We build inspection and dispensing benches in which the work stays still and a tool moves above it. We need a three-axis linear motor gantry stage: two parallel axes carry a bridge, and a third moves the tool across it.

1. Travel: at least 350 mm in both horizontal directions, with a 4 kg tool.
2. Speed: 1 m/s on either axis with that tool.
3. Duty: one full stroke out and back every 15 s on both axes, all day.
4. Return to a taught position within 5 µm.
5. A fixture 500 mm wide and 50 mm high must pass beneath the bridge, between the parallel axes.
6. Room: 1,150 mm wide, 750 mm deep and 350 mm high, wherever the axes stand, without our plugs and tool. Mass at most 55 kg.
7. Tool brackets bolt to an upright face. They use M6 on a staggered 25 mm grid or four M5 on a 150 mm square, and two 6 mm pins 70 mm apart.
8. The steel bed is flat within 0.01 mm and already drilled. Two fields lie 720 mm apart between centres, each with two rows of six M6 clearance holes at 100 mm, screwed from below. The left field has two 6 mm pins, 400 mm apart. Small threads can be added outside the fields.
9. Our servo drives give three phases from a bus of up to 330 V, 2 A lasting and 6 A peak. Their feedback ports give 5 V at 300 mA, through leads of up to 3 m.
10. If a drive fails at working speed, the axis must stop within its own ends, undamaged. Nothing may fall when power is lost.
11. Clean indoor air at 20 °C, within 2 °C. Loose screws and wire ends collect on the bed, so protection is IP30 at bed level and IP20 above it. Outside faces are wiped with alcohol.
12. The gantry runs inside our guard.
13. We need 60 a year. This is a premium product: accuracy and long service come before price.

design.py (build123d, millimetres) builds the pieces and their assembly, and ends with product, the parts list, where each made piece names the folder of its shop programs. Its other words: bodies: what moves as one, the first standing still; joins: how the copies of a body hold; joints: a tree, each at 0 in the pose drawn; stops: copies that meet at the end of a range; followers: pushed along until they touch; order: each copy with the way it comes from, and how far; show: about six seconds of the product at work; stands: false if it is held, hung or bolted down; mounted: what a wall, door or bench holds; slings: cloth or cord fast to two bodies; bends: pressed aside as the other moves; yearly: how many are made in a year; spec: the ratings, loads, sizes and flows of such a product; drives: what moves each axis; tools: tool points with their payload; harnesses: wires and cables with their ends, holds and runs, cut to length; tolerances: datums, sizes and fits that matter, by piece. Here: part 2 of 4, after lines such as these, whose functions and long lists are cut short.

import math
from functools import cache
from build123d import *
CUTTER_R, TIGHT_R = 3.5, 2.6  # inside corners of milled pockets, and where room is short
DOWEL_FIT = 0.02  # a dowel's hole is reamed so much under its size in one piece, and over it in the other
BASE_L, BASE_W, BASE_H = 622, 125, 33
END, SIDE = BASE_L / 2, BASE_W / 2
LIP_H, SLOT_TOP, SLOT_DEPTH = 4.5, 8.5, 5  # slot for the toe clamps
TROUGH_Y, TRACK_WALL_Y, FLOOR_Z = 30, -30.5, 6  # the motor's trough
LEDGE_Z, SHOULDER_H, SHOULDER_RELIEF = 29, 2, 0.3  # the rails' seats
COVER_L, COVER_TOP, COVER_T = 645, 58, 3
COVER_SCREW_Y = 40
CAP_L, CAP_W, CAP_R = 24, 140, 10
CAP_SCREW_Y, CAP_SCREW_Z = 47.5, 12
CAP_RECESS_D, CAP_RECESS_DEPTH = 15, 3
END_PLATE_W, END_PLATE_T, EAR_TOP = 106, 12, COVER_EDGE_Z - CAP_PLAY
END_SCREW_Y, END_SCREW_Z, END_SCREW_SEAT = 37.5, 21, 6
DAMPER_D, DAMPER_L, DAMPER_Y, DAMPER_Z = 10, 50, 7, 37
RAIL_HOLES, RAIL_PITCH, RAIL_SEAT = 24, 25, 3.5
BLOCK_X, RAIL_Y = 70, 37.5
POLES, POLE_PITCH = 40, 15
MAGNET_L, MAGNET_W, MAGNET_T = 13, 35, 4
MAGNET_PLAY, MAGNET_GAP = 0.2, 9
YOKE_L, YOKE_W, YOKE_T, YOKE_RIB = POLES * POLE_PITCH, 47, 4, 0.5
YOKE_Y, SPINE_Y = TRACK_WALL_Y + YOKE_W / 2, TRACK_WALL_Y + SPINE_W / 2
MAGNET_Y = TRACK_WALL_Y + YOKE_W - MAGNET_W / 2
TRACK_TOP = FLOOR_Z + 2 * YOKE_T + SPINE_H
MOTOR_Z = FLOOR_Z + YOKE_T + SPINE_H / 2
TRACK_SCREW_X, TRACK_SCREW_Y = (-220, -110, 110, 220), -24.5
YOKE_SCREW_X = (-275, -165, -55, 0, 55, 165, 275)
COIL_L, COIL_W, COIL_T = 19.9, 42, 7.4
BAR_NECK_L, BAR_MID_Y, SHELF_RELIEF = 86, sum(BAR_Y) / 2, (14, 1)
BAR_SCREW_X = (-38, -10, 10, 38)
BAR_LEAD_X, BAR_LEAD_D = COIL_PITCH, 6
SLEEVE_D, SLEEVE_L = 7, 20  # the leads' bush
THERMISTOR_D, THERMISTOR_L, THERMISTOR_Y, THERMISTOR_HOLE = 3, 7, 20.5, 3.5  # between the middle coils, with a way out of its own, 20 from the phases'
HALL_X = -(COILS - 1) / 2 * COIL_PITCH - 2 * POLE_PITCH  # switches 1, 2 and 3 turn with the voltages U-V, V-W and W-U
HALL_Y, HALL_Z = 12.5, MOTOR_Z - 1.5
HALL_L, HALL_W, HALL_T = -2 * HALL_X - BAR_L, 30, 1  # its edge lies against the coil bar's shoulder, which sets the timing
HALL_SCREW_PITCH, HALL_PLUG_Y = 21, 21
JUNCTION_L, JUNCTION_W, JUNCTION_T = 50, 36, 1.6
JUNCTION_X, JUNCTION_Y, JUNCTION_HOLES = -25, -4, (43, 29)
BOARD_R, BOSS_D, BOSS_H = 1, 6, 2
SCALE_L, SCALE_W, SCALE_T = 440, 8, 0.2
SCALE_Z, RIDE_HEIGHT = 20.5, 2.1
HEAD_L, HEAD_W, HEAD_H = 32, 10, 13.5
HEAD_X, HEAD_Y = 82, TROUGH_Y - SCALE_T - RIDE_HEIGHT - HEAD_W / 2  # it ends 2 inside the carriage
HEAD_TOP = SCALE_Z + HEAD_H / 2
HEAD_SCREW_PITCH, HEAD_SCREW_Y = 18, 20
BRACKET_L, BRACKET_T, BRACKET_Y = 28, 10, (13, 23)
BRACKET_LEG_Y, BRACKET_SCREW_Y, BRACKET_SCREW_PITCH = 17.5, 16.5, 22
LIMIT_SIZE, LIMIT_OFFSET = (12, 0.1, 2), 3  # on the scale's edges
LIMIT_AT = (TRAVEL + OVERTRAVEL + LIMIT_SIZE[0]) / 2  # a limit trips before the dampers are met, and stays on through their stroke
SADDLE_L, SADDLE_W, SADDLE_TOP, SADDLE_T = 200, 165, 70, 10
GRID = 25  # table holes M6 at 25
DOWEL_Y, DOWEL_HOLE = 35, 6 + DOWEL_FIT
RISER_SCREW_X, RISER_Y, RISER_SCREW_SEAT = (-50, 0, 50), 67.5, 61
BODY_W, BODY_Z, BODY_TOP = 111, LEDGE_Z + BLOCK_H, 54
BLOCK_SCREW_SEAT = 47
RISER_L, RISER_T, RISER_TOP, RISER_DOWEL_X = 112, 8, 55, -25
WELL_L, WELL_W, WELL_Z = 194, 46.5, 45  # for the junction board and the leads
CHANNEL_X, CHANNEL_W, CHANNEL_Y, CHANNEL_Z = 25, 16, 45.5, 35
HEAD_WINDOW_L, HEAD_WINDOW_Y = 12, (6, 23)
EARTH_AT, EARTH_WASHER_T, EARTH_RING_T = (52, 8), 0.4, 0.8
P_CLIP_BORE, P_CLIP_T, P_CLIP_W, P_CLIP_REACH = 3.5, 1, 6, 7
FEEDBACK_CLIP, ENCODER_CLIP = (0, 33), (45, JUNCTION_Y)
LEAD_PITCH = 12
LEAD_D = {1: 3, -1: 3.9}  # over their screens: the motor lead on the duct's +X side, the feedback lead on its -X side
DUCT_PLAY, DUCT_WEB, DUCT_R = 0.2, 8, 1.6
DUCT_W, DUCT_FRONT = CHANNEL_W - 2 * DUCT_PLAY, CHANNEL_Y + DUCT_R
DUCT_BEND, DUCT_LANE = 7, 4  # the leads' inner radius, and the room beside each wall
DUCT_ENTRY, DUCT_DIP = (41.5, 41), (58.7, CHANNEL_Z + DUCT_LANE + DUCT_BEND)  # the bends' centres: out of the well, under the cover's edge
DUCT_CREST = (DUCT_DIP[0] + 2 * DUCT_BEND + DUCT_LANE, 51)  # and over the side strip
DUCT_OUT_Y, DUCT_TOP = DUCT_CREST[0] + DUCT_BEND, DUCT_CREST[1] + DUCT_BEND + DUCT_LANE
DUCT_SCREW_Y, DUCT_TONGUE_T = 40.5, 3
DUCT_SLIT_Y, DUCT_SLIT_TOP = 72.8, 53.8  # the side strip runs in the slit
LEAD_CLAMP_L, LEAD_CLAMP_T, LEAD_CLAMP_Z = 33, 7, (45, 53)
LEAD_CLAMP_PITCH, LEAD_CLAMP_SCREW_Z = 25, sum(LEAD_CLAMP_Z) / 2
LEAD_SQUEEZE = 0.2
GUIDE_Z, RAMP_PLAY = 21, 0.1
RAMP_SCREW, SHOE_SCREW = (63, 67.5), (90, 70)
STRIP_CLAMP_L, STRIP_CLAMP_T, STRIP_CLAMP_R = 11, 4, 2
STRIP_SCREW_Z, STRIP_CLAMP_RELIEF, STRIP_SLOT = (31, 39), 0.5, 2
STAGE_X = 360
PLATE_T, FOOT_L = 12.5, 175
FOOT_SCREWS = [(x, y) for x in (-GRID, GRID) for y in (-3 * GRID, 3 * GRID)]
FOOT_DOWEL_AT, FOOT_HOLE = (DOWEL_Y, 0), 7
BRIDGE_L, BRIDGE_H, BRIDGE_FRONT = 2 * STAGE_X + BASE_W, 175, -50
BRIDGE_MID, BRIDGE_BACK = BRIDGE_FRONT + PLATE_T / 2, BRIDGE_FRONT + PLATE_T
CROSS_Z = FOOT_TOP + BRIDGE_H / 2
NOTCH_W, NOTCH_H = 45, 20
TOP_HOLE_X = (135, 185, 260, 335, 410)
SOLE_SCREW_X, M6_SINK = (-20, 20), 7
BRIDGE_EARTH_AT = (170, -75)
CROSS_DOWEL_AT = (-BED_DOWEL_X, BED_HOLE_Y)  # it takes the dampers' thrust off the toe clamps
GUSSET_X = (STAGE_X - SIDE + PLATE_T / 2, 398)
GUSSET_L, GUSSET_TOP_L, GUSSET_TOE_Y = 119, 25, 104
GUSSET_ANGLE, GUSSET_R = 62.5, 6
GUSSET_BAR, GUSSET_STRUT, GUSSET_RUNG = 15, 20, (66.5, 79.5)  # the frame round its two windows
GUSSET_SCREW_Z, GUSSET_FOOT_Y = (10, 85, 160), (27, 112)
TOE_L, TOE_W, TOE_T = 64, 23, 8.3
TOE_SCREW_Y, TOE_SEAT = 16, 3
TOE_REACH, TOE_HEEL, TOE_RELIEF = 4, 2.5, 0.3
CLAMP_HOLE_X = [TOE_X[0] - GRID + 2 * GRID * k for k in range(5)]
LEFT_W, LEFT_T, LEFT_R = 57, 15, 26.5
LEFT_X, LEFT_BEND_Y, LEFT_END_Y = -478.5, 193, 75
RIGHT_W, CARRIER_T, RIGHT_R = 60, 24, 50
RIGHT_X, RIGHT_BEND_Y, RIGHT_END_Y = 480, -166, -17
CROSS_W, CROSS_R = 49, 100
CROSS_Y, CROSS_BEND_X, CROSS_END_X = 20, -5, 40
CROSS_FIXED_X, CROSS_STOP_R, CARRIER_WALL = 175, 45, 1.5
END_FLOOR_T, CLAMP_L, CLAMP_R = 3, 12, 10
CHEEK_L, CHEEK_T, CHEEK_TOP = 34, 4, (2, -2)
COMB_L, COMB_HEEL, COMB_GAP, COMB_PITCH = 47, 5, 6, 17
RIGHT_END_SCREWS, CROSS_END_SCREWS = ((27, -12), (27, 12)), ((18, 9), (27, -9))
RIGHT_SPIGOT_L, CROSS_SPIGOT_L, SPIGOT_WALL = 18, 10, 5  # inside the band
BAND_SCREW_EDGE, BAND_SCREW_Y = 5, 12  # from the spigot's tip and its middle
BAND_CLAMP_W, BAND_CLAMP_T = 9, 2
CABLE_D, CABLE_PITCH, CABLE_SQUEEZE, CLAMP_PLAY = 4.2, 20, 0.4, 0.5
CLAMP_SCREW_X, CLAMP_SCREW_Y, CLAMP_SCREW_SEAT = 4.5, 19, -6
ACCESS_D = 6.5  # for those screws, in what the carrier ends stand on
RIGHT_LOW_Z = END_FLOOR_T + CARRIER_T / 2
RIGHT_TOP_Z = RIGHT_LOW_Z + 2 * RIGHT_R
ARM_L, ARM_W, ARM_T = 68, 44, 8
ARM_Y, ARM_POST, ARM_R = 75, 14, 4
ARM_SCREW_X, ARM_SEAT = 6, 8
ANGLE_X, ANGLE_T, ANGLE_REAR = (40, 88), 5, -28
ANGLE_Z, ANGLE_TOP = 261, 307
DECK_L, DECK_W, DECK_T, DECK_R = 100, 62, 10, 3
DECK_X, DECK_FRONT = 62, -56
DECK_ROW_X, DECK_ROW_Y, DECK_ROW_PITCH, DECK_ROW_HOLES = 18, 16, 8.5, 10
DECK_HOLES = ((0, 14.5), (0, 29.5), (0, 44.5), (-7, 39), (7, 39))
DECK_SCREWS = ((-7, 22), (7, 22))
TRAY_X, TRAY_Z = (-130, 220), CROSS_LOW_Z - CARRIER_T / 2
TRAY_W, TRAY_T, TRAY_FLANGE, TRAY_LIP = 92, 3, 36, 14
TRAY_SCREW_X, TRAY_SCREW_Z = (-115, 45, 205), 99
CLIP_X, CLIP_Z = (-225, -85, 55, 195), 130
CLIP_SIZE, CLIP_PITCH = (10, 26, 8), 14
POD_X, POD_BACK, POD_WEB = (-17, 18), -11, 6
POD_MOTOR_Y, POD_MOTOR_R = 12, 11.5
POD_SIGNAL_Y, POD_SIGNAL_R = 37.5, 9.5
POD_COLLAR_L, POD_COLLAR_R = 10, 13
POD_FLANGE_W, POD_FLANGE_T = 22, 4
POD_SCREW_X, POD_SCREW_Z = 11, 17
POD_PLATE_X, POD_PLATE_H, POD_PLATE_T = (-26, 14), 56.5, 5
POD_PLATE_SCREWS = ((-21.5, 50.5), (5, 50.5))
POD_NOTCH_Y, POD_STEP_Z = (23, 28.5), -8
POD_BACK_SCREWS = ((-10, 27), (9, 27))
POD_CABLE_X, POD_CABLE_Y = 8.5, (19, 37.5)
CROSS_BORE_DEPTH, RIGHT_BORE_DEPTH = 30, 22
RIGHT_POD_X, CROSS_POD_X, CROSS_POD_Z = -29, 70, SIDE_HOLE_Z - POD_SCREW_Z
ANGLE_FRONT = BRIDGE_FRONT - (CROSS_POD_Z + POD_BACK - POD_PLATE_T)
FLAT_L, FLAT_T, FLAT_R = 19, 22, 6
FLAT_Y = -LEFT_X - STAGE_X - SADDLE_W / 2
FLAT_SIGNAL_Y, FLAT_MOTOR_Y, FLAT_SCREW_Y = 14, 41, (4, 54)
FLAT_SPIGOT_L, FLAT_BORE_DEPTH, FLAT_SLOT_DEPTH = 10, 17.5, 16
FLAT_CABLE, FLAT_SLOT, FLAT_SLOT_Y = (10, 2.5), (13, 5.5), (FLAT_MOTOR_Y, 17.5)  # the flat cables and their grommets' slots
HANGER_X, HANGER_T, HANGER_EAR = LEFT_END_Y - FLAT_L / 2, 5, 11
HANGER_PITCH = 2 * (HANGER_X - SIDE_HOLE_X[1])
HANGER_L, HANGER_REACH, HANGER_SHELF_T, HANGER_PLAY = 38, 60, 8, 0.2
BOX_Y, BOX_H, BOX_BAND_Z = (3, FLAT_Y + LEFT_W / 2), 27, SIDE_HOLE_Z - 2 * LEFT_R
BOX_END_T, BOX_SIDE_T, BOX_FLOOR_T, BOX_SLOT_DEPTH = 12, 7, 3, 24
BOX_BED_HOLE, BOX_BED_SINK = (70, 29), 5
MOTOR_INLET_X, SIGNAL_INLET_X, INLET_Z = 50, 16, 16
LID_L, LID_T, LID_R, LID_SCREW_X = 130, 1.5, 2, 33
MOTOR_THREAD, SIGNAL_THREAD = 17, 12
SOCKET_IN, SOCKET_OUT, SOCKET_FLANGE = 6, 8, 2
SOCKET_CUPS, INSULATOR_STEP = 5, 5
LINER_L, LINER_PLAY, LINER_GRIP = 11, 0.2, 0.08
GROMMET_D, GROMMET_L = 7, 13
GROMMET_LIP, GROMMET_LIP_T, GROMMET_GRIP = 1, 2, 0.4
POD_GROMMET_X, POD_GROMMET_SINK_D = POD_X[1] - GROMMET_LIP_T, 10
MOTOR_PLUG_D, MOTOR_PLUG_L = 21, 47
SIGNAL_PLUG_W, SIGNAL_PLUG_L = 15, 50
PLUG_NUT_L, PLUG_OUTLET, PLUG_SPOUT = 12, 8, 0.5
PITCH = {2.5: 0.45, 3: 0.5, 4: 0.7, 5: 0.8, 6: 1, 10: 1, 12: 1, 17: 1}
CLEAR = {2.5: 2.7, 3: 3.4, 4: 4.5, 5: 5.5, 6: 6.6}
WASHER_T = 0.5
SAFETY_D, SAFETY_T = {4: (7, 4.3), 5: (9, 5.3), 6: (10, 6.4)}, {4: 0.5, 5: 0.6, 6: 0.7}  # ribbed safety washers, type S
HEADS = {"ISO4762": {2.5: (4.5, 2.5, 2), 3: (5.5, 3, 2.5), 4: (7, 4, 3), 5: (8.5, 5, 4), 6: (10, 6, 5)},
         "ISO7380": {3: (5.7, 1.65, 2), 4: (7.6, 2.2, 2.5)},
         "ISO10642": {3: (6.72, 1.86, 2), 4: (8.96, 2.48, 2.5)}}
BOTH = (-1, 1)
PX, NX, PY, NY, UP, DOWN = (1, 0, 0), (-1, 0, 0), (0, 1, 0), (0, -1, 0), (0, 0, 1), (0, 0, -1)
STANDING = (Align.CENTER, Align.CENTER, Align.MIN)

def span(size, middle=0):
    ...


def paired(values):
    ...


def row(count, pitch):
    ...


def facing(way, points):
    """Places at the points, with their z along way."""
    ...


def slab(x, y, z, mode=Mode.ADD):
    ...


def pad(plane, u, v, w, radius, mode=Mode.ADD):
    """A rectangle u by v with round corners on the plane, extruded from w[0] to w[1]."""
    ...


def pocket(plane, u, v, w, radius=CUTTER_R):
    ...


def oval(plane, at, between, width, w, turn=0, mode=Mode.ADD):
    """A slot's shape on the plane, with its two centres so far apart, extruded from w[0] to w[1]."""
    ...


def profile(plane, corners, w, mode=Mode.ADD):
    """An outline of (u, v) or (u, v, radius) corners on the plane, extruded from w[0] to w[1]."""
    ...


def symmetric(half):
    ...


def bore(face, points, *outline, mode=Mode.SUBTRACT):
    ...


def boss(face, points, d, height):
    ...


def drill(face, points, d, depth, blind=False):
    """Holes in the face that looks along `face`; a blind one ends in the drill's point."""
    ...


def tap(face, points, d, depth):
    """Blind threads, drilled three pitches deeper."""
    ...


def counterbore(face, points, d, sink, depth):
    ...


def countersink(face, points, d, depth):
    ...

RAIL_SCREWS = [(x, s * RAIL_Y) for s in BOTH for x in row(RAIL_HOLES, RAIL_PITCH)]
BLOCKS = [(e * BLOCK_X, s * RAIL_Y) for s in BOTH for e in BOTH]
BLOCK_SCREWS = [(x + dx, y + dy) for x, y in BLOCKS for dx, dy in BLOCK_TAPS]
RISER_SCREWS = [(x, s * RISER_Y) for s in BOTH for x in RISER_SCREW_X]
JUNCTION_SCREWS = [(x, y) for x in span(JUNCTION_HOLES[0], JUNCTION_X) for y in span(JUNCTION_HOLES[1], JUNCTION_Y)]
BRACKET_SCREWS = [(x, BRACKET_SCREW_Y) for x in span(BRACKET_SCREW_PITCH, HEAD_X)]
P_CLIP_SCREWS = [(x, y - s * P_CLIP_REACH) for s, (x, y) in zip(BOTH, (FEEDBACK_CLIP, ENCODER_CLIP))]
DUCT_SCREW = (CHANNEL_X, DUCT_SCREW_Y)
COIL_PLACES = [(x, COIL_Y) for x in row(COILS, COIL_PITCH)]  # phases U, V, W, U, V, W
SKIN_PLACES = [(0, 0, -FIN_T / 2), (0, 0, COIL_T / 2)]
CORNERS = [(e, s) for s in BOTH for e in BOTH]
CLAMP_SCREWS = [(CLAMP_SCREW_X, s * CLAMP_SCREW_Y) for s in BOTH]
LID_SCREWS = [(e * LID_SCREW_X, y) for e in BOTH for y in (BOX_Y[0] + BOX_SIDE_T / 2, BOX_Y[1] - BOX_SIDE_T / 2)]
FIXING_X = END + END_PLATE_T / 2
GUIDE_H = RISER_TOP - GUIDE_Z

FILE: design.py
def make_encoder_read_head():
    with BuildPart() as part:
        Box(HEAD_L, HEAD_W, HEAD_H)
        chamfer(part.edges().filter_by(Axis.Z), 1)
        slab(span(10), (HEAD_W / 2 - 0.3, HEAD_W / 2), span(6), Mode.SUBTRACT)  # optical window
        drill(UP, [(x, HEAD_SCREW_Y - HEAD_Y, HEAD_H / 2) for x in span(HEAD_SCREW_PITCH)], CLEAR[2.5], HEAD_H)
    return part.part


def make_read_head_bracket():
    """Hangs the read head between damper and ball block; its cable rises between the two legs"""
    (back, front), under = BRACKET_Y, BODY_Z - BRACKET_T
    with BuildPart() as part:
        profile(Plane.YZ, [(back, BODY_Z), (back, under), (BRACKET_LEG_Y, under), (BRACKET_LEG_Y, HEAD_TOP), (front, HEAD_TOP), (front, BODY_Z)],
                span(BRACKET_L))
        pocket(Plane.XY, span(HEAD_WINDOW_L), (BRACKET_SCREW_Y, TROUGH_Y), (HEAD_TOP, BODY_Z))
        tap(UP, [(x, BRACKET_SCREW_Y, BODY_Z) for x in span(BRACKET_SCREW_PITCH)], 3, 6)
        tap(DOWN, [(x, HEAD_SCREW_Y, HEAD_TOP) for x in span(HEAD_SCREW_PITCH)], 2.5, 7.5)
    return part.part


def lead_duct(sealed):
    """The leads lie on either side of its web; its round walls keep them off the passing cover and side strip"""
    near, far = BODY_W / 2, RISER_Y - RISER_T / 2
    tip, tongue_top, sole = DUCT_SCREW_Y - 3.5, WELL_Z + DUCT_TONGUE_T, CHANNEL_Z + DUCT_PLAY
    top, (dip_y, dip_z), (crest_y, crest_z) = RISER_TOP - DUCT_PLAY, DUCT_DIP, DUCT_CREST
    if sealed:
        outer = [(DUCT_OUT_Y, sole), (DUCT_OUT_Y, DUCT_TOP, CUTTER_R), (far, DUCT_TOP)]
    else:
        outer = [(far + RISER_T, sole), (far + RISER_T, top), (far, top)]
    with BuildPart() as part:
        profile(Plane.YZ, [(tip, tongue_top), (tip, WELL_Z), (DUCT_FRONT, WELL_Z, DUCT_R), (DUCT_FRONT, sole), *outer,
                           (far, BODY_TOP), (DUCT_FRONT, BODY_TOP), (DUCT_FRONT, tongue_top, DUCT_R)], span(DUCT_WEB))
        for side, d in LEAD_D.items():
            z = dip_z if sealed else CHANNEL_Z + d + DUCT_BEND  # where there is no lead clamp, this wall grips the lead
            boss((side, 0, 0), [(0, dip_y, z)], 2 * DUCT_BEND, DUCT_W / 2)
            slab((0, side * DUCT_W / 2), span(2 * DUCT_BEND, dip_y), (z, BODY_TOP))
        if sealed:
            slab(span(DUCT_W), (far, dip_y + DUCT_BEND), (BODY_TOP, DUCT_TOP - TIGHT_R))
            boss(PX, [(-DUCT_W / 2, crest_y, crest_z)], 2 * DUCT_BEND, DUCT_W)
            slab(span(DUCT_W), span(2 * DUCT_BEND, crest_y), (sole, crest_z))
            oval(Plane.YZ, (DUCT_SLIT_Y, sole), 2 * (DUCT_SLIT_TOP - DUCT_R - sole), 2 * DUCT_R, span(DUCT_W), 90, Mode.SUBTRACT)
        pocket(Plane.YZ, (near, far), (BODY_Z, SADDLE_TOP), span(DUCT_W), DUCT_R)
        drill(UP, [(0, DUCT_SCREW_Y, tongue_top)], CLEAR[3], DUCT_TONGUE_T)
    return part.part


def make_base_lead_duct():
    return lead_duct(sealed=True)


def make_cross_lead_duct():
    return lead_duct(sealed=False)


def make_lead_clamp():
    """Bridges the saddle's notch and presses both leads against the duct"""
    edge = SADDLE_W / 2
    with BuildPart() as part:
        pad(Plane.XZ, span(LEAD_CLAMP_L), LEAD_CLAMP_Z, (-edge - LEAD_CLAMP_T, -edge), 2)
        slab(span(CHANNEL_W), (edge, DUCT_OUT_Y + CLAMP_PLAY), LEAD_CLAMP_Z, Mode.SUBTRACT)
        for side, d in LEAD_D.items():
            slab(span(DUCT_LANE, side * LEAD_PITCH / 2), (edge, DUCT_OUT_Y + d - LEAD_SQUEEZE), LEAD_CLAMP_Z, Mode.SUBTRACT)
        drill(PY, [(x, edge + LEAD_CLAMP_T, LEAD_CLAMP_SCREW_Z) for x in span(LEAD_CLAMP_PITCH)], CLEAR[3], LEAD_CLAMP_T)
    return part.part


def make_p_clip():
    """The lead runs along X; the tabs point to -Y."""
    middle = P_CLIP_T + P_CLIP_BORE / 2
    with BuildPart() as part:
        profile(Plane.XY, symmetric([(P_CLIP_W / 2, -P_CLIP_REACH - P_CLIP_W / 2, 2), (P_CLIP_W / 2, 0)]), (0, 2 * P_CLIP_T))
        boss(PX, [(-P_CLIP_W / 2, 0, middle)], 2 * middle, P_CLIP_W)
        drill(PX, [(P_CLIP_W / 2, 0, middle)], P_CLIP_BORE, P_CLIP_W)
        drill(UP, [(0, -P_CLIP_REACH, 2 * P_CLIP_T)], CLEAR[3], 2 * P_CLIP_T)
    return part.part


def sleeve(outside, inside, length):
    with BuildPart() as part:
        Cylinder(outside / 2, length, align=STANDING)
        Hole(inside / 2)
    return part.part


def make_lead_bush():
    return sleeve(SLEEVE_D, BAR_LEAD_D, SLEEVE_L)


def make_bracket_washer():
    return sleeve(7, 3.2, WASHER_T)


def make_earth_lock_washer():
    return sleeve(6, 3.2, EARTH_WASHER_T)  # DIN 6798; its teeth bite through the anodising


def make_safety_washer(d):
    return sleeve(*SAFETY_D[d], SAFETY_T[d])  # pressed flat; its ribs bite through the anodising


# ---- Bridge
def make_right_foot_plate():
    with BuildPart() as part:
        Box(BASE_W, FOOT_L, PLATE_T, align=STANDING)
        drill(UP, [(*p, PLATE_T) for p in FOOT_SCREWS], FOOT_HOLE, PLATE_T)
        drill(UP, [(e * DOWEL_Y, s * 3 * GRID, PLATE_T) for e, s in CORNERS[:3]], 6, PLATE_T)  # three jacking threads lift it off the saddle
        drill(UP, [(x - STAGE_X, BRIDGE_BACK + y, PLATE_T) for x in GUSSET_X for y in GUSSET_FOOT_Y], 6, PLATE_T)
        counterbore(DOWN, [(x, BRIDGE_MID, 0) for x in SOLE_SCREW_X], 6, M6_SINK, PLATE_T)
    return part.part


def make_left_foot_plate():
    right = make_right_foot_plate()
    with BuildPart() as part:
        mirror(right, about=Plane.YZ)
        drill(UP, [(*FOOT_DOWEL_AT, PLATE_T)], 6 - DOWEL_FIT, PLATE_T)
    return part.part


def make_bridge_plate():
    """Lies in the cross stage's frame: z = 0 is its front, +Y its top edge."""
    top, middle = BRIDGE_H / 2, -PLATE_T / 2
    with BuildPart() as part:
        slab(span(BRIDGE_L), span(BRIDGE_H), (-PLATE_T, 0))
        pocket(Plane.XY, span(NOTCH_W), span(2 * NOTCH_H, top), (-PLATE_T, 0), GUSSET_R)
        counterbore(UP, [(x, z - top, 0) for x in paired(GUSSET_X) for z in GUSSET_SCREW_Z], 6, M6_SINK, PLATE_T)
        drill(UP, [(x, s * (SIDE + TOE_SCREW_Y), 0) for x in paired(CLAMP_HOLE_X) for s in BOTH], 6, PLATE_T)
        tap(PY, [(x, top, middle) for x in paired(TOP_HOLE_X)], 6, 10)
        tap(NY, [(e * STAGE_X + x, -top, middle) for e in BOTH for x in SOLE_SCREW_X], 6, 12)
        drill(UP, [(x, z - CROSS_Z, 0) for xs, z in ((TRAY_SCREW_X, TRAY_SCREW_Z), (CLIP_X, CLIP_Z)) for x in xs], 4, PLATE_T)
        drill(UP, [(*BRIDGE_EARTH_AT, 0)], 3, PLATE_T)  # earth terminal
        drill(UP, [(*CROSS_DOWEL_AT, 0)], 6 - DOWEL_FIT, PLATE_T)
    return part.part


def make_gusset():
    angle, r, bar = math.radians(GUSSET_ANGLE), GUSSET_R, GUSSET_BAR
    window_top_y = GUSSET_TOP_L - GUSSET_STRUT / math.sin(angle)

    def on_strut(z):
        return window_top_y + (BRIDGE_H - z) / math.tan(angle), z, r

    with BuildPart() as part:
        profile(Plane.YZ, [(0, 0), (GUSSET_L, 0), (GUSSET_L, bar), (GUSSET_TOE_Y, bar, TIGHT_R),
                           (GUSSET_TOE_Y, BRIDGE_H - (GUSSET_TOE_Y - GUSSET_TOP_L) * math.tan(angle)),
                           (GUSSET_TOP_L, BRIDGE_H, r), (0, BRIDGE_H)], span(PLATE_T))
        low, high = GUSSET_RUNG
        profile(Plane.YZ, [(bar, bar, r), on_strut(bar), on_strut(low), (bar, low, r)], span(PLATE_T), Mode.SUBTRACT)
        profile(Plane.YZ, [(bar, high, r), on_strut(high), on_strut(BRIDGE_H - (bar - window_top_y) * math.tan(angle))], span(PLATE_T), Mode.SUBTRACT)
        tap(NY, [(0, 0, z) for z in GUSSET_SCREW_Z[::2]], 6, 12)
        drill(NY, [(0, 0, GUSSET_SCREW_Z[1])], 6, bar + r)
        drill(DOWN, [(0, y, 0) for y in GUSSET_FOOT_Y], CLEAR[6], bar)
    return part.part


def make_toe_clamp():
    """Stands on its heel and presses the base's lip with its toe; y = 0 is the base's side."""
    heel = TOE_W - TOE_HEEL
    with BuildPart() as part:
        profile(Plane.YZ, [(-TOE_REACH, LIP_H), (TOE_RELIEF, LIP_H), (TOE_RELIEF, TOE_RELIEF), (heel, TOE_RELIEF), (heel, 0),
                           (TOE_W, 0), (TOE_W, TOE_T), (-TOE_REACH, TOE_T)], span(TOE_L))
        counterbore(UP, [(e * GRID, TOE_SCREW_Y, TOE_T) for e in BOTH], 6, TOE_T - TOE_SEAT, TOE_T)
    return part.part


# ---- Cable carriers and connectors
def carrier(width, thick, radius, lower, upper, spigot, lower_screws=-1, screws_y=0):
    """A closed band, bent about the Y axis toward -X; its pleats, and the cross band's bend stops, are left off"""
    with BuildPart() as part:
        for wall, mode in ((0, Mode.ADD), (CARRIER_WALL, Mode.SUBTRACT)):
            inner, outer = span(thick - 2 * wall, radius)
            with BuildSketch(Plane.XZ):
                with BuildLine():
                    for r in (inner, outer):
                        ThreePointArc((0, -r), (-r, 0), (0, r))
                    for s, length in ((-1, lower), (1, upper)):
                        Polyline((0, s * inner), (length, s * inner), (length, s * outer), (0, s * outer))
                make_face()
            extrude(amount=width / 2 - wall, both=True, mode=mode)
        for length, z, side in ((lower, -radius, lower_screws), (upper, radius, -1)):
            drill((0, 0, side), [(length - spigot + BAND_SCREW_EDGE, screws_y + s * BAND_SCREW_Y, z + side * thick / 2) for s in BOTH], CLEAR[3], CARRIER_WALL)
    return part.part


def make_left_cable_carrier():
    run = LEFT_BEND_Y - LEFT_END_Y
    return carrier(LEFT_W, LEFT_T, LEFT_R, run, run, FLAT_SPIGOT_L, lower_screws=1, screws_y=FLAT_MOTOR_Y - FLAT_Y)


def make_right_cable_carrier():
    run = RIGHT_END_Y - RIGHT_BEND_Y
    return carrier(RIGHT_W, CARRIER_T, RIGHT_R, run, run, RIGHT_SPIGOT_L)


def make_cross_cable_carrier():
    return carrier(CROSS_W, CARRIER_T, CROSS_R, CROSS_FIXED_X - CROSS_BEND_X, CROSS_END_X - CROSS_BEND_X, CROSS_SPIGOT_L)


def make_band_clamp():
    """Presses a band's end on its spigot, so that the band does not hang on its holes"""
    with BuildPart() as part:
        oval(Plane.XY, (0, 0), 2 * BAND_SCREW_Y, BAND_CLAMP_W, (0, BAND_CLAMP_T), 90)
        countersink(UP, [(0, s * BAND_SCREW_Y, BAND_CLAMP_T) for s in BOTH], 3, BAND_CLAMP_T)
    return part.part


def carrier_end(width, spigot, screws, comb):
    """The band slides over its spigot at -X; the cables lie in its anvil's grooves at z = 0."""
    under, spigot_w, spigot_t = -CARRIER_T / 2, width - 2 * CARRIER_WALL, CARRIER_T - 2 * CARRIER_WALL
    sole = under - END_FLOOR_T * comb
    floor = sole + END_FLOOR_T
    with BuildPart() as part:
        slab((-COMB_HEEL, COMB_L) if comb else (0, CHEEK_L), span(width), (sole, floor))
        cheek_x, channel_y = CLAMP_L + CLAMP_PLAY, spigot_w / 2 - SPIGOT_WALL
        profile(Plane.XZ, [(0, floor), (CHEEK_L, floor), (CHEEK_L, CHEEK_TOP[1]), (cheek_x, CHEEK_TOP[0]), (cheek_x, 0), (0, 0)], span(width))
        pocket(Plane.XY, (CLAMP_L, COMB_L), span(width - 2 * CHEEK_T), (floor, CHEEK_TOP[0]))  # round corners
        slab((CLAMP_L, CHEEK_L), span(width - 2 * CHEEK_T), (0, CHEEK_TOP[0]), Mode.SUBTRACT)
        profile(Plane.YZ, symmetric([(spigot_w / 2, -spigot_t / 2), (spigot_w / 2, spigot_t / 2), (channel_y, spigot_t / 2),
                                     (channel_y, SPIGOT_WALL - spigot_t / 2, CUTTER_R)]), (-spigot, 0))
        for y in row(3, COMB_PITCH) if comb else ():  # teeth for cable ties
            pocket(Plane.XY, span(2 * COMB_GAP, COMB_L), span(COMB_GAP, y), (sole, floor), TIGHT_R)
        drill(PX, [(CLAMP_L, y, 0) for y in span(CABLE_PITCH)], CABLE_D, CLAMP_L)
        drill(DOWN, [(BAND_SCREW_EDGE - spigot, s * BAND_SCREW_Y, -spigot_t / 2) for s in BOTH], 3, SPIGOT_WALL)
        counterbore(DOWN, [(*p, sole) for p in CLAMP_SCREWS], 3, CLAMP_SCREW_SEAT - sole, -sole)
        drill(UP, [(*p, floor) for p in screws], CLEAR[4], END_FLOOR_T)
    return part.part


def make_right_carrier_end():
    return carrier_end(RIGHT_W, RIGHT_SPIGOT_L, RIGHT_END_SCREWS, comb=True)


def make_cross_carrier_end():
    return carrier_end(CROSS_W, CROSS_SPIGOT_L, CROSS_END_SCREWS, comb=False)


def cable_clamp(width):
    with BuildPart() as part:
        profile(Plane.XZ, [(0, 0), (CLAMP_L, 0), (CLAMP_L, CARRIER_T / 2, CLAMP_R), (0, CARRIER_T / 2)], span(width))
        drill(PX, [(CLAMP_L, y, -CABLE_SQUEEZE) for y in span(CABLE_PITCH)], CABLE_D, CLAMP_L)  # shallow grooves squeeze the jackets
        tap(DOWN, [(*p, 0) for p in CLAMP_SCREWS], 3, 7)
    return part.part


def make_right_cable_clamp():
    return cable_clamp(RIGHT_W)


def make_cross_cable_clamp():
    return cable_clamp(CROSS_W)


def make_carrier_arm():
    """Stands on the right saddle and carries that carrier's moving end"""
    top, (back, front) = RIGHT_TOP_Z - RIGHT_LOW_Z - SADDLE_TOP, span(ARM_POST)
    with BuildPart() as part:
        profile(Plane.XZ, [(back, 0), (front, 0), (front, top - ARM_T, ARM_R), (back + ARM_L, top - ARM_T), (back + ARM_L, top), (back, top)], span(ARM_W))
        counterbore(UP, [(0, s * ARM_SCREW_X, top) for s in BOTH], 4, top - ARM_SEAT, top)
        for d, places in ((4, RIGHT_END_SCREWS), (ACCESS_D, CLAMP_SCREWS[1:])):  # the clamp's other screw lies beyond its end
            drill(UP, [(RIGHT_X - STAGE_X - ARM_Y - y, RIGHT_END_Y + x, top) for x, y in places], d, ARM_T)
    return part.part


def make_carrier_angle():
    """Reaches from the cross connector block back over the bridge; x = 0 is that block's middle."""
    width = [x - CROSS_POD_X for x in ANGLE_X]
    height, pod_z = ANGLE_TOP - ANGLE_Z, CROSS_Z + SADDLE_W / 2 - ANGLE_Z
    with BuildPart() as part:
        profile(Plane.XZ, [(width[0], 0), (width[1], 0), (width[1], height, DECK_R), (width[0], height, DECK_R)], (-ANGLE_T, 0))
        slab(width, (0, ANGLE_REAR - ANGLE_FRONT), (0, ANGLE_T))
        drill(NY, [(x, 0, pod_z + y) for x, y in POD_PLATE_SCREWS], 3, ANGLE_T)
        drill(NY, [(x, 0, pod_z + y) for x, y in POD_BACK_SCREWS], CLEAR[3], ANGLE_T)
        drill(NY, [(POD_CABLE_X, 0, pod_z + y) for y in POD_CABLE_Y], GROMMET_D, ANGLE_T)
        countersink(DOWN, [(DECK_X - CROSS_POD_X + x, DECK_FRONT - ANGLE_FRONT + y, 0) for x, y in DECK_SCREWS], 4, ANGLE_T)
    return part.part


def make_perforated_plate():
    half, end_x, end_y = DECK_W / 2, CROSS_END_X - DECK_X, CROSS_Y - DECK_FRONT
    rows = [(s * DECK_ROW_X, DECK_ROW_Y + k * DECK_ROW_PITCH) for s in BOTH for k in range(DECK_ROW_HOLES)]
    with BuildPart() as part:
        profile(Plane.XY, symmetric([(half, 0), (half, DECK_L, DECK_R)]), (0, DECK_T))
        pocket(Plane.XY, (ANGLE_X[0] - DECK_X - 0.5, ANGLE_X[1] - DECK_X + 0.5), (-DECK_T, ANGLE_REAR - DECK_FRONT + 5), (0, ANGLE_T))
        drill(UP, [(*p, DECK_T) for p in DECK_HOLES + DECK_SCREWS], 4, DECK_T)
        drill(UP, [(x, y, DECK_T) for x, y in rows if x > 0 or y < end_y - CROSS_W / 2], 3, DECK_T)
        # Under the carrier's end: its threads, room for the band clamp and the way to the cable clamp's screws
        pocket(Plane.XY, (-DECK_W, end_x), span(2 * BAND_SCREW_Y + CROSS_SPIGOT_L, end_y), (DECK_T - BAND_CLAMP_T - CLAMP_PLAY, DECK_T))
        for d, places in ((4, CROSS_END_SCREWS), (ACCESS_D, CLAMP_SCREWS)):
            drill(UP, [(end_x + x, end_y + y, DECK_T) for x, y in places], d, DECK_T)
    return part.part


def make_carrier_tray():
    """The cross carrier's lower run lies in it behind the bridge"""
    t, end_y = TRAY_T, CROSS_Y - BRIDGE_BACK
    with BuildPart() as part:
        profile(Plane.YZ, [(0, TRAY_FLANGE), (0, -t, 2 * t), (TRAY_W, -t, 2 * t), (TRAY_W, TRAY_LIP), (TRAY_W - t, TRAY_LIP),
                           (TRAY_W - t, 0, t), (t, 0, t), (t, TRAY_FLANGE)], TRAY_X)
        drill(NY, [(x, 0, TRAY_SCREW_Z - TRAY_Z) for x in TRAY_SCREW_X], CLEAR[4], t)
        for d, places in ((CLEAR[4], CROSS_END_SCREWS), (ACCESS_D, CLAMP_SCREWS)):
            drill(UP, [(CROSS_FIXED_X + x, end_y + y, 0) for x, y in places], d, t)
        oval(Plane.XY, (CROSS_FIXED_X - CROSS_SPIGOT_L / 2, end_y), 2 * BAND_SCREW_Y, CROSS_SPIGOT_L, (-t, 0), 90, Mode.SUBTRACT)  # for the band clamp
    return part.part


def make_cable_clip():
    length, _, height = CLIP_SIZE
    with BuildPart() as part:
        Box(*CLIP_SIZE, align=STANDING)
        for y in span(CLIP_PITCH):
            slab(span(length), span(CABLE_D, y), (0, CABLE_D - CABLE_SQUEEZE), Mode.SUBTRACT)
        drill(UP, [(0, 0, height)], CLEAR[4], height)
    return part.part


def socket_bores(x, places, depth):
    """Threads for the sockets in a face that looks along -X, with room behind for the solder cups and the cores."""
    for y, d in places:
        core = (d - PITCH[d]) / 2
        bore(NX, [(x, y, 0)], (d / 2, 0), (d / 2, -SOCKET_IN - 2), (core, -SOCKET_IN - 2), (core, -depth))


def pod_section(signal_r, back_plate):
    """Barrels, web and flange, seen along the plugs; their inside corners are rounded"""
    back = POD_BACK - POD_PLATE_T if back_plate else -POD_WEB
    bars = [(POD_FLANGE_T, 0, POD_FLANGE_W), (POD_SIGNAL_Y, back, POD_WEB)] + [(POD_PLATE_H, back, POD_BACK)] * back_plate
    with BuildSketch(Plane.YZ.offset(POD_X[0])) as section:
        for y, radius in ((POD_MOTOR_Y, POD_MOTOR_R), (POD_SIGNAL_Y, signal_r)):
            with Locations((y, 0)):
                Circle(radius)
        for length, low, high in bars:
            with Locations((0, low)):
                Rectangle(length, high - low, align=Align.MIN)
        offset(amount=TIGHT_R)
        offset(amount=-TIGHT_R)
    return section.sketch


def connector_block(back_plate):
    """Two barrels on a flange, for the motor socket and the feedback socket."""
    (mouth, rear), (ear, step), back = POD_X, POD_PLATE_X, POD_BACK - POD_PLATE_T
    with BuildPart() as part:
        extrude(pod_section(POD_SIGNAL_R, back_plate), amount=rear - mouth, dir=PX)
        extrude(pod_section(POD_COLLAR_R, back_plate), amount=POD_COLLAR_L, dir=PX)
        slab((step, rear), POD_NOTCH_Y, (back, POD_FLANGE_W), Mode.SUBTRACT)
        if back_plate:
            slab((step, rear), (0, POD_PLATE_H), (back, POD_STEP_Z), Mode.SUBTRACT)
            slab((ear, mouth), (POD_SIGNAL_Y, POD_PLATE_H), (back, POD_BACK))
            fillet(part.edges().filter_by(Axis.Z).group_by(Axis.Y)[-1], DECK_R)
            drill(DOWN, [(*p, back) for p in POD_PLATE_SCREWS], CLEAR[3], POD_PLATE_T)
            tap(DOWN, [(*p, back) for p in POD_BACK_SCREWS], 3, 8)
            drill(DOWN, [(POD_CABLE_X, y, back) for y in POD_CABLE_Y], GROMMET_D, -back, blind=True)
        else:
            for d, depth in ((GROMMET_D, rear - mouth), (POD_GROMMET_SINK_D, rear - POD_GROMMET_X)):
                drill(PX, [(rear, y, 0) for y in (POD_MOTOR_Y, POD_SIGNAL_Y)], d, depth)
        socket_bores(mouth, ((POD_MOTOR_Y, MOTOR_THREAD), (POD_SIGNAL_Y, SIGNAL_THREAD)), CROSS_BORE_DEPTH if back_plate else RIGHT_BORE_DEPTH)
        drill(NY, [(e * POD_SCREW_X, 0, POD_SCREW_Z) for e in BOTH], CLEAR[4], POD_FLANGE_T)
    return part.part


def make_cross_connector_block():
    return connector_block(back_plate=True)


def make_right_connector_block():
    return connector_block(back_plate=False)


def flat_spigot(root, z, end, slot_depth):
    """For a left band, with the slots of its two cables; it points from x = root to that end of X"""
    tip, thick = root + end * FLAT_SPIGOT_L, LEFT_T - 2 * CARRIER_WALL
    slab((root, tip), span(LEFT_W - 2 * CARRIER_WALL, FLAT_Y), span(thick, z))
    for y in FLAT_SLOT_Y:
        pocket(Plane.YZ, span(FLAT_SLOT[0], y), span(FLAT_SLOT[1], z), sorted((tip, tip - end * slot_depth)), TIGHT_R)
    drill(UP, [(tip - end * BAND_SCREW_EDGE, FLAT_MOTOR_Y + s * BAND_SCREW_Y, z + thick / 2) for s in BOTH], 3, thick)


def make_left_connector_block():
    """Ends a left carrier in two sockets on the saddle; the band slides over its spigot at +X."""
    with BuildPart() as part:
        profile(Plane.YZ, [(0, -FLAT_T / 2), (FLAT_Y + LEFT_W / 2, -FLAT_T / 2, FLAT_R), (FLAT_Y + LEFT_W / 2, FLAT_T / 2, FLAT_R), (0, FLAT_T / 2)], (-FLAT_L, 0))
        flat_spigot(0, 0, 1, FLAT_SLOT_DEPTH)
        socket_bores(-FLAT_L, ((FLAT_MOTOR_Y, MOTOR_THREAD), (FLAT_SIGNAL_Y, SIGNAL_THREAD)), FLAT_BORE_DEPTH)
        drill(UP, [(-FLAT_L / 2, y, FLAT_T / 2) for y in FLAT_SCREW_Y], CLEAR[4], FLAT_T)
    return part.part


def make_left_block_bracket():
    """Goes on the saddle's side before the carrier does; the connector block is then screwed down on its shelf from above."""
    seat, sole = -FLAT_T / 2, -FLAT_T / 2 - HANGER_SHELF_T
    with BuildPart() as part:
        oval(Plane.XZ, (0, 0), HANGER_PITCH, HANGER_EAR, (-HANGER_T, 0))
        profile(Plane.XZ, symmetric([(HANGER_L / 2, seat), (HANGER_L / 2, -HANGER_EAR / 2, TIGHT_R), (HANGER_PITCH / 2, -HANGER_EAR / 2), (HANGER_PITCH / 2, 0)]), (-HANGER_T, 0))
        slab(span(FLAT_L + 2 * HANGER_PLAY), (0, HANGER_T), (seat, HANGER_EAR), Mode.SUBTRACT)
        profile(Plane.XY, symmetric([(HANGER_L / 2, 0), (HANGER_L / 2, HANGER_T), (FLAT_L / 2, HANGER_T, CUTTER_R), (FLAT_L / 2, HANGER_REACH)]), (sole, seat))
        countersink(PY, [(x, HANGER_T, 0) for x in span(HANGER_PITCH)], 4, HANGER_T)
        drill(UP, [(0, y, seat) for y in FLAT_SCREW_Y], 4, HANGER_SHELF_T)
    return part.part


def make_inlet_box():
    """Takes both left carriers' fixed ends; its four inlets face away from the stage, where plugs and hands have room"""
    back, front = BOX_Y
    with BuildPart() as part:
        slab(span(2 * LEFT_END_Y), BOX_Y, (0, BOX_H))
        pocket(Plane.XY, span(2 * (LEFT_END_Y - BOX_END_T)), (back + BOX_SIDE_T, front - BOX_SIDE_T), (BOX_FLOOR_T, BOX_H))
        for e in BOTH:
            flat_spigot(e * LEFT_END_Y, BOX_BAND_Z, e, BOX_SLOT_DEPTH)
        for x, d in ((MOTOR_INLET_X, MOTOR_THREAD), (SIGNAL_INLET_X, SIGNAL_THREAD)):
            drill(PY, [(e * x, front, INLET_Z) for e in BOTH], d, BOX_SIDE_T)
        counterbore(UP, [(e * BOX_BED_HOLE[0], BOX_BED_HOLE[1], BOX_H) for e in BOTH], 4, BOX_BED_SINK, BOX_H)
        tap(UP, [(*p, BOX_H) for p in LID_SCREWS], 3, 7.5)
    return part.part


def make_inlet_box_lid():
    with BuildPart() as part:
        pad(Plane.XY, span(LID_L), BOX_Y, (0, LID_T), LID_R)
        drill(UP, [(*p, LID_T) for p in LID_SCREWS], CLEAR[3], LID_T)
    return part.part


def make_cable_grommet():
    """It is larger than its hole, which squeezes it onto the cable"""
    with BuildPart() as part:
        boss(DOWN, [(0, 0, 0)], GROMMET_D + GROMMET_GRIP, GROMMET_L)
        boss(UP, [(0, 0, 0)], GROMMET_D + 2 * GROMMET_LIP, GROMMET_LIP_T)
        Hole(CABLE_D / 2)
    return part.part


def make_left_cable_grommet():
    """The same for a flat cable, whose width lies along Y"""
    (width, height), (cable_w, cable_t) = FLAT_SLOT, FLAT_CABLE
    with BuildPart() as part:
        for over, z in ((GROMMET_GRIP / 2, (-FLAT_SPIGOT_L, 0)), (GROMMET_LIP, (0, GROMMET_LIP_T))):
            pad(Plane.XY, span(height + 2 * over), span(width + 2 * over), z, TIGHT_R + over)
        oval(Plane.XY, (0, 0), cable_w - cable_t, cable_t, (-FLAT_SPIGOT_L, GROMMET_LIP_T), 90, Mode.SUBTRACT)
    return part.part

def make_motor_socket_liner():
    """Pushed over the socket's insulator, it keeps the solder cups and bared cores off the block; it is open behind"""
    with BuildPart() as part:
        boss(DOWN, [(0, 0, 0)], MOTOR_THREAD - PITCH[MOTOR_THREAD] - LINER_PLAY, LINER_L)
        Hole((MOTOR_THREAD - INSULATOR_STEP - LINER_GRIP) / 2)
    return part.part


def socket(d, pins=0):
    """z = 0 is the block's face, and the plug comes from +z."""
    with BuildPart() as part:
        boss(UP, [(0, 0, -SOCKET_IN)], d, SOCKET_IN + SOCKET_OUT)
        boss(UP, [(0, 0, 0)], d + 3, SOCKET_FLANGE)
        boss(DOWN, [(0, 0, -SOCKET_IN)], d - INSULATOR_STEP, SOCKET_CUPS)  # insulator with solder cups
        if pins:
            drill(UP, [(0, 0, SOCKET_OUT)], d - 3, SOCKET_OUT)
            for count, radius in ((pins, 3.5),) if pins < 7 else ((1, 0), (6, 1.6), (pins - 7, 3.2)):
                with PolarLocations(radius, count):
                    Cylinder(0.5 if pins < 7 else 0.3, SOCKET_OUT - 2, align=STANDING)
    return part.part


def make_motor_socket():
    return socket(MOTOR_THREAD)


def make_feedback_socket():
    return socket(SIGNAL_THREAD)


def make_motor_inlet():
    return socket(MOTOR_THREAD, pins=4)


def make_feedback_inlet():
    return socket(SIGNAL_THREAD, pins=17)


def plug(d, across, length, square):
    """An angled plug on its socket's origin; the lead leaves toward +x."""
    nut_end = SOCKET_FLANGE + PLUG_NUT_L
    with BuildPart() as part:
        boss(UP, [(0, 0, SOCKET_FLANGE)], across, PLUG_NUT_L)
        boss(UP, [(0, 0, nut_end)], across - 2, 1)
        if square:
            pad(Plane.XY, span(across), span(across), (nut_end + 1, length), 2)
        else:
            boss(UP, [(0, 0, nut_end + 1)], across, length - nut_end - 1)
        fillet(part.edges().group_by(Axis.Z)[-1], 1)
        boss(PX, [(0, 0, length - PLUG_OUTLET)], 7, across / 2 + PLUG_SPOUT)
        drill(DOWN, [(0, 0, SOCKET_FLANGE)], d, SOCKET_OUT - SOCKET_FLANGE + 1)
    return part.part


def make_motor_plug():
    return plug(MOTOR_THREAD, MOTOR_PLUG_D, MOTOR_PLUG_L, square=False)


def make_feedback_plug():
    return plug(SIGNAL_THREAD, SIGNAL_PLUG_W, SIGNAL_PLUG_L, square=True)


# ---- Standard parts
SCREWS = {
    "Rail screw": ("ISO4762", 3, 10), "Block screw": ("ISO4762", 3, 8), "Yoke screw": ("ISO10642", 4, 12),
    "Track screw": ("ISO10642", 4, 30), "Coil bar screw": ("ISO7380", 4, 10), "Board screw": ("ISO4762", 2.5, 6),
    "Read head screw": ("ISO4762", 2.5, 20), "Bracket screw": ("ISO4762", 3, 8), "Duct screw": ("ISO7380", 3, 6), "P-clip screw": ("ISO7380", 3, 6),
    "Lead clamp screw": ("ISO7380", 3, 12), "Bonding screw": ("ISO7380", 3, 6), "Lid screw": ("ISO7380", 3, 8), "Left bracket screw": ("ISO10642", 4, 12),
    "Earth screw": ("ISO7380", 3, 6), "End plate screw": ("ISO4762", 5, 16),
    "Cover screw": ("ISO10642", 3, 8), "Cap screw": ("ISO10642", 4, 20), "Saddle screw": ("ISO4762", 4, 16),
    "Shoe screw": ("ISO4762", 3, 40), "Ramp screw": ("ISO4762", 3, 40), "Strip screw": ("ISO10642", 3, 10),
    "Foot screw": ("ISO4762", 6, 20), "Bridge screw": ("ISO4762", 6, 16), "Sole screw": ("ISO4762", 6, 16),
    "Gusset screw": ("ISO4762", 6, 25), "Toe clamp screw": ("ISO4762", 6, 12), "Left block screw": ("ISO7380", 4, 30),
    "Flange screw": ("ISO7380", 4, 10), "Band screw": ("ISO10642", 3, 8), "Cable clamp screw": ("ISO4762", 3, 12),
    "Carrier end screw": ("ISO7380", 4, 10), "Arm screw": ("ISO4762", 4, 16), "Angle screw": ("ISO7380", 3, 10),
    "Perforated plate screw": ("ISO10642", 4, 10), "Tray screw": ("ISO7380", 4, 10), "Clip screw": ("ISO4762", 4, 16)}
EARTHED_JOINTS = {name: SCREWS[f"{name} screw"][1] for name in ("Saddle", "End plate", "Foot", "Sole")}  # their screws have safety washers
ON_LOCK_WASHERS = {f"{name} screw" for name in (*EARTHED_JOINTS, "Earth", "Bonding")}  # all others take thread lock


@cache
def make_screw(kind, d, length):
    head, high, key = HEADS[kind][d]
    r, rim, tip = d / 2, head / 2, min(0.12 * d, 0.6)
    top = 0 if kind == "ISO10642" else high
    shank = [(0, top), (0, -length), (r - tip, -length), (r, tip - length)]
    with BuildPart() as part:
        with BuildSketch(Plane.XZ):
            with BuildLine():
                if kind == "ISO4762":
                    Polyline(*shank, (r, 0), (rim, 0), (rim, 0.9 * high), (0.9 * rim, high), close=True)
                elif kind == "ISO10642":
                    Polyline(*shank, (r, -high), (rim, 0), close=True)
                else:
                    Polyline((0.62 * key, high), *shank, (r, 0), (rim, 0), (rim, 0.15 * high))
                    RadiusArc((0.62 * key, high), (rim, 0.15 * high), 0.6 * head)
            make_face()
        revolve(axis=Axis.Z)
        with BuildSketch(Plane.XY.offset(top)):
            RegularPolygon(key / 2, 6, major_radius=False)
        extrude(amount=-0.6 * high, mode=Mode.SUBTRACT)
    return part.part


def make_dowel(d, length):
    with BuildPart() as part:
        Cylinder(d / 2, length, align=STANDING)
        chamfer(part.edges().filter_by(GeomType.CIRCLE), d / 10)
    return part.part


def make_nut():
    with BuildPart() as part:
        with BuildSketch():
            RegularPolygon(3.5, 6, major_radius=False)
            Circle(2, mode=Mode.SUBTRACT)
        extrude(amount=3.2)
    return part.part


# ---- Where the copies stand
def within(frames, places):
    return [frame * place for frame in frames for place in places]


def point(frame, *p):
    return [round(v, 3) for v in (frame * Pos(*p)).position]


def way(frame, direction):
    return [round(v, 6) for v in (frame * Pos(*direction)).position - frame.position]


def on_washers(name, seats):
    return {f"{name} washer": seats, f"{name} screw": within(seats, [Pos(0, 0, SAFETY_T[EARTHED_JOINTS[name]])])}


def strip_fixings(strip_t):
    """The covered stage has no side strips; its clamps only close the caps."""
    clamps = within(HALF_TURN, [Pos(e * FIXING_X, SIDE + strip_t, 0) for e in BOTH])
    return {"Strip clamp": clamps, "Strip screw": within(clamps, facing(PY, [(0, STRIP_CLAMP_T, z) for z in STRIP_SCREW_Z]))}


LEFT, RIGHT = Pos(-STAGE_X, 0, 0) * Rot(0, 0, 90), Pos(STAGE_X, 0, 0) * Rot(0, 0, -90)
CROSS = Pos(0, BRIDGE_FRONT, CROSS_Z) * Rot(90, 0, 0)
STAGES, SEALED = [LEFT, RIGHT, CROSS], [LEFT, RIGHT]
HALF_TURN = [Rot(0, 0, 180), Rot(0, 0, 0)]
ENDS = within(HALF_TURN, [Pos(END, 0, 0)])
FLIP = {(1, 1): Rot(0, 0, 0), (1, -1): Rot(180, 0, 0), (-1, 1): Rot(0, 180, 0), (-1, -1): Rot(0, 0, 180)}

STAGE_FIXED = {
    "Base": [Pos()], "Cover": [Pos()], "End plate": ENDS, "End cap": ENDS,
    "Damper": within(ENDS, facing(NX, [(END_PLATE_T, s * DAMPER_Y, DAMPER_Z) for s in BOTH])),
    **on_washers("End plate", within(ENDS, facing(PX, [(END_SCREW_SEAT, s * END_SCREW_Y, END_SCREW_Z) for s in BOTH]))),
    "Cap screw": within(ENDS, facing(PX, [(CAP_L - CAP_RECESS_DEPTH, s * CAP_SCREW_Y, CAP_SCREW_Z) for s in BOTH])),
    "Cover screw": [Pos(e * FIXING_X, s * COVER_SCREW_Y, COVER_TOP) for e, s in CORNERS], **strip_fixings(0),
    "Rail": [Pos(0, s * RAIL_Y, LEDGE_Z) for s in BOTH],
    "Rail screw": [Pos(*p, LEDGE_Z + RAIL_SEAT) for p in RAIL_SCREWS],
    "Lower yoke": [Pos(0, YOKE_Y, FLOOR_Z + YOKE_T)], "Yoke spine": [Pos(0, SPINE_Y, FLOOR_Z + YOKE_T)], "Upper yoke": [Pos(0, YOKE_Y, TRACK_TOP - YOKE_T)],
    "Magnet": [Pos(x, MAGNET_Y, z) for z in span(MAGNET_GAP + MAGNET_T, MOTOR_Z) for x in row(POLES, POLE_PITCH)],  # north and south in turn
    "Yoke screw": [at for back, z in ((DOWN, FLOOR_Z), (UP, TRACK_TOP)) for at in facing(back, [(x, TRACK_SCREW_Y, z) for x in YOKE_SCREW_X])],
    "Track screw": [Pos(x, TRACK_SCREW_Y, TRACK_TOP) for x in TRACK_SCREW_X],
    "Encoder scale": [Pos(HEAD_X, TROUGH_Y - SCALE_T / 2, SCALE_Z)],
    "Scale clamp": [Pos(HEAD_X + e * SCALE_L / 2, TROUGH_Y, SCALE_Z) * FLIP[e, 1] for e in BOTH],
    "Limit marker": [Pos(HEAD_X + e * LIMIT_AT, TROUGH_Y - SCALE_T - LIMIT_SIZE[1] / 2, SCALE_Z + e * LIMIT_OFFSET) for e in BOTH]}
STAGE_RODS = {"Damper rod": STAGE_FIXED["Damper"]}
STAGE_MOVING = {
    "Carriage body": [Pos()], "Coil bar": [Pos()], "Coil casting": [Pos(0, 0, MOTOR_Z)], "Coil potting": [Pos(0, 0, MOTOR_Z)],
    "Coil": [Pos(*p, MOTOR_Z) for p in COIL_PLACES], "Coil skin": [Pos(0, 0, MOTOR_Z) * Pos(*p) for p in SKIN_PLACES],
    "Thermistor": [Pos(0, THERMISTOR_Y, MOTOR_Z - COIL_T / 2)], "Lead bush": [Pos(BAR_LEAD_X, BAR_MID_Y, WELL_Z - SLEEVE_L)],
    "Coil bar screw": [Pos(x, BAR_MID_Y, WELL_Z) for x in BAR_SCREW_X],
    "Ball block": [Pos(*p, LEDGE_Z) for p in BLOCKS],
    "Block screw": [Pos(*p, BLOCK_SCREW_SEAT) for p in BLOCK_SCREWS],
    "Hall board": [Pos(HALL_X, HALL_Y, HALL_Z)], "Junction board": [Pos(JUNCTION_X, JUNCTION_Y, WELL_Z + BOSS_H)],
    "Board screw": [*[Pos(x, BAR_MID_Y, HALL_Z + HALL_T) for x in span(HALL_SCREW_PITCH, HALL_X)],
                    *[Pos(*p, WELL_Z + BOSS_H + JUNCTION_T) for p in JUNCTION_SCREWS]],
    "Encoder read head": [Pos(HEAD_X, HEAD_Y, SCALE_Z)], "Read head bracket": [Pos(HEAD_X, 0, 0)],
    "Read head screw": facing(DOWN, [(x, HEAD_SCREW_Y, HEAD_TOP - HEAD_H) for x in span(HEAD_SCREW_PITCH, HEAD_X)]),
    "Bracket washer": [Pos(*p, WELL_Z) for p in BRACKET_SCREWS], "Bracket screw": [Pos(*p, WELL_Z + WASHER_T) for p in BRACKET_SCREWS],
    "P-clip": [Pos(*p, WELL_Z) * turn for p, turn in zip((FEEDBACK_CLIP, ENCODER_CLIP), HALF_TURN)],
    "P-clip screw": [Pos(*p, WELL_Z + 2 * P_CLIP_T) for p in P_CLIP_SCREWS],
    "Duct screw": [Pos(*DUCT_SCREW, WELL_Z + DUCT_TONGUE_T)],
    "Earth lock washer": [Pos(*EARTH_AT, WELL_Z)], "Earth screw": [Pos(*EARTH_AT, WELL_Z + EARTH_WASHER_T + EARTH_RING_T)],
    "Saddle dowel": [Pos(RISER_DOWEL_X, s * RISER_Y, RISER_TOP - 8) for s in BOTH],
    **on_washers("Saddle", [Pos(*p, RISER_SCREW_SEAT) for p in RISER_SCREWS]),
    "Strip shoe": [Pos(e * SHOE_SCREW[0], s * SHOE_SCREW[1], GUIDE_Z + GUIDE_H / 2) * FLIP[e, s] for e, s in CORNERS],
    "Shoe screw": facing(DOWN, [(e * SHOE_SCREW[0], s * SHOE_SCREW[1], GUIDE_Z) for e, s in CORNERS])}
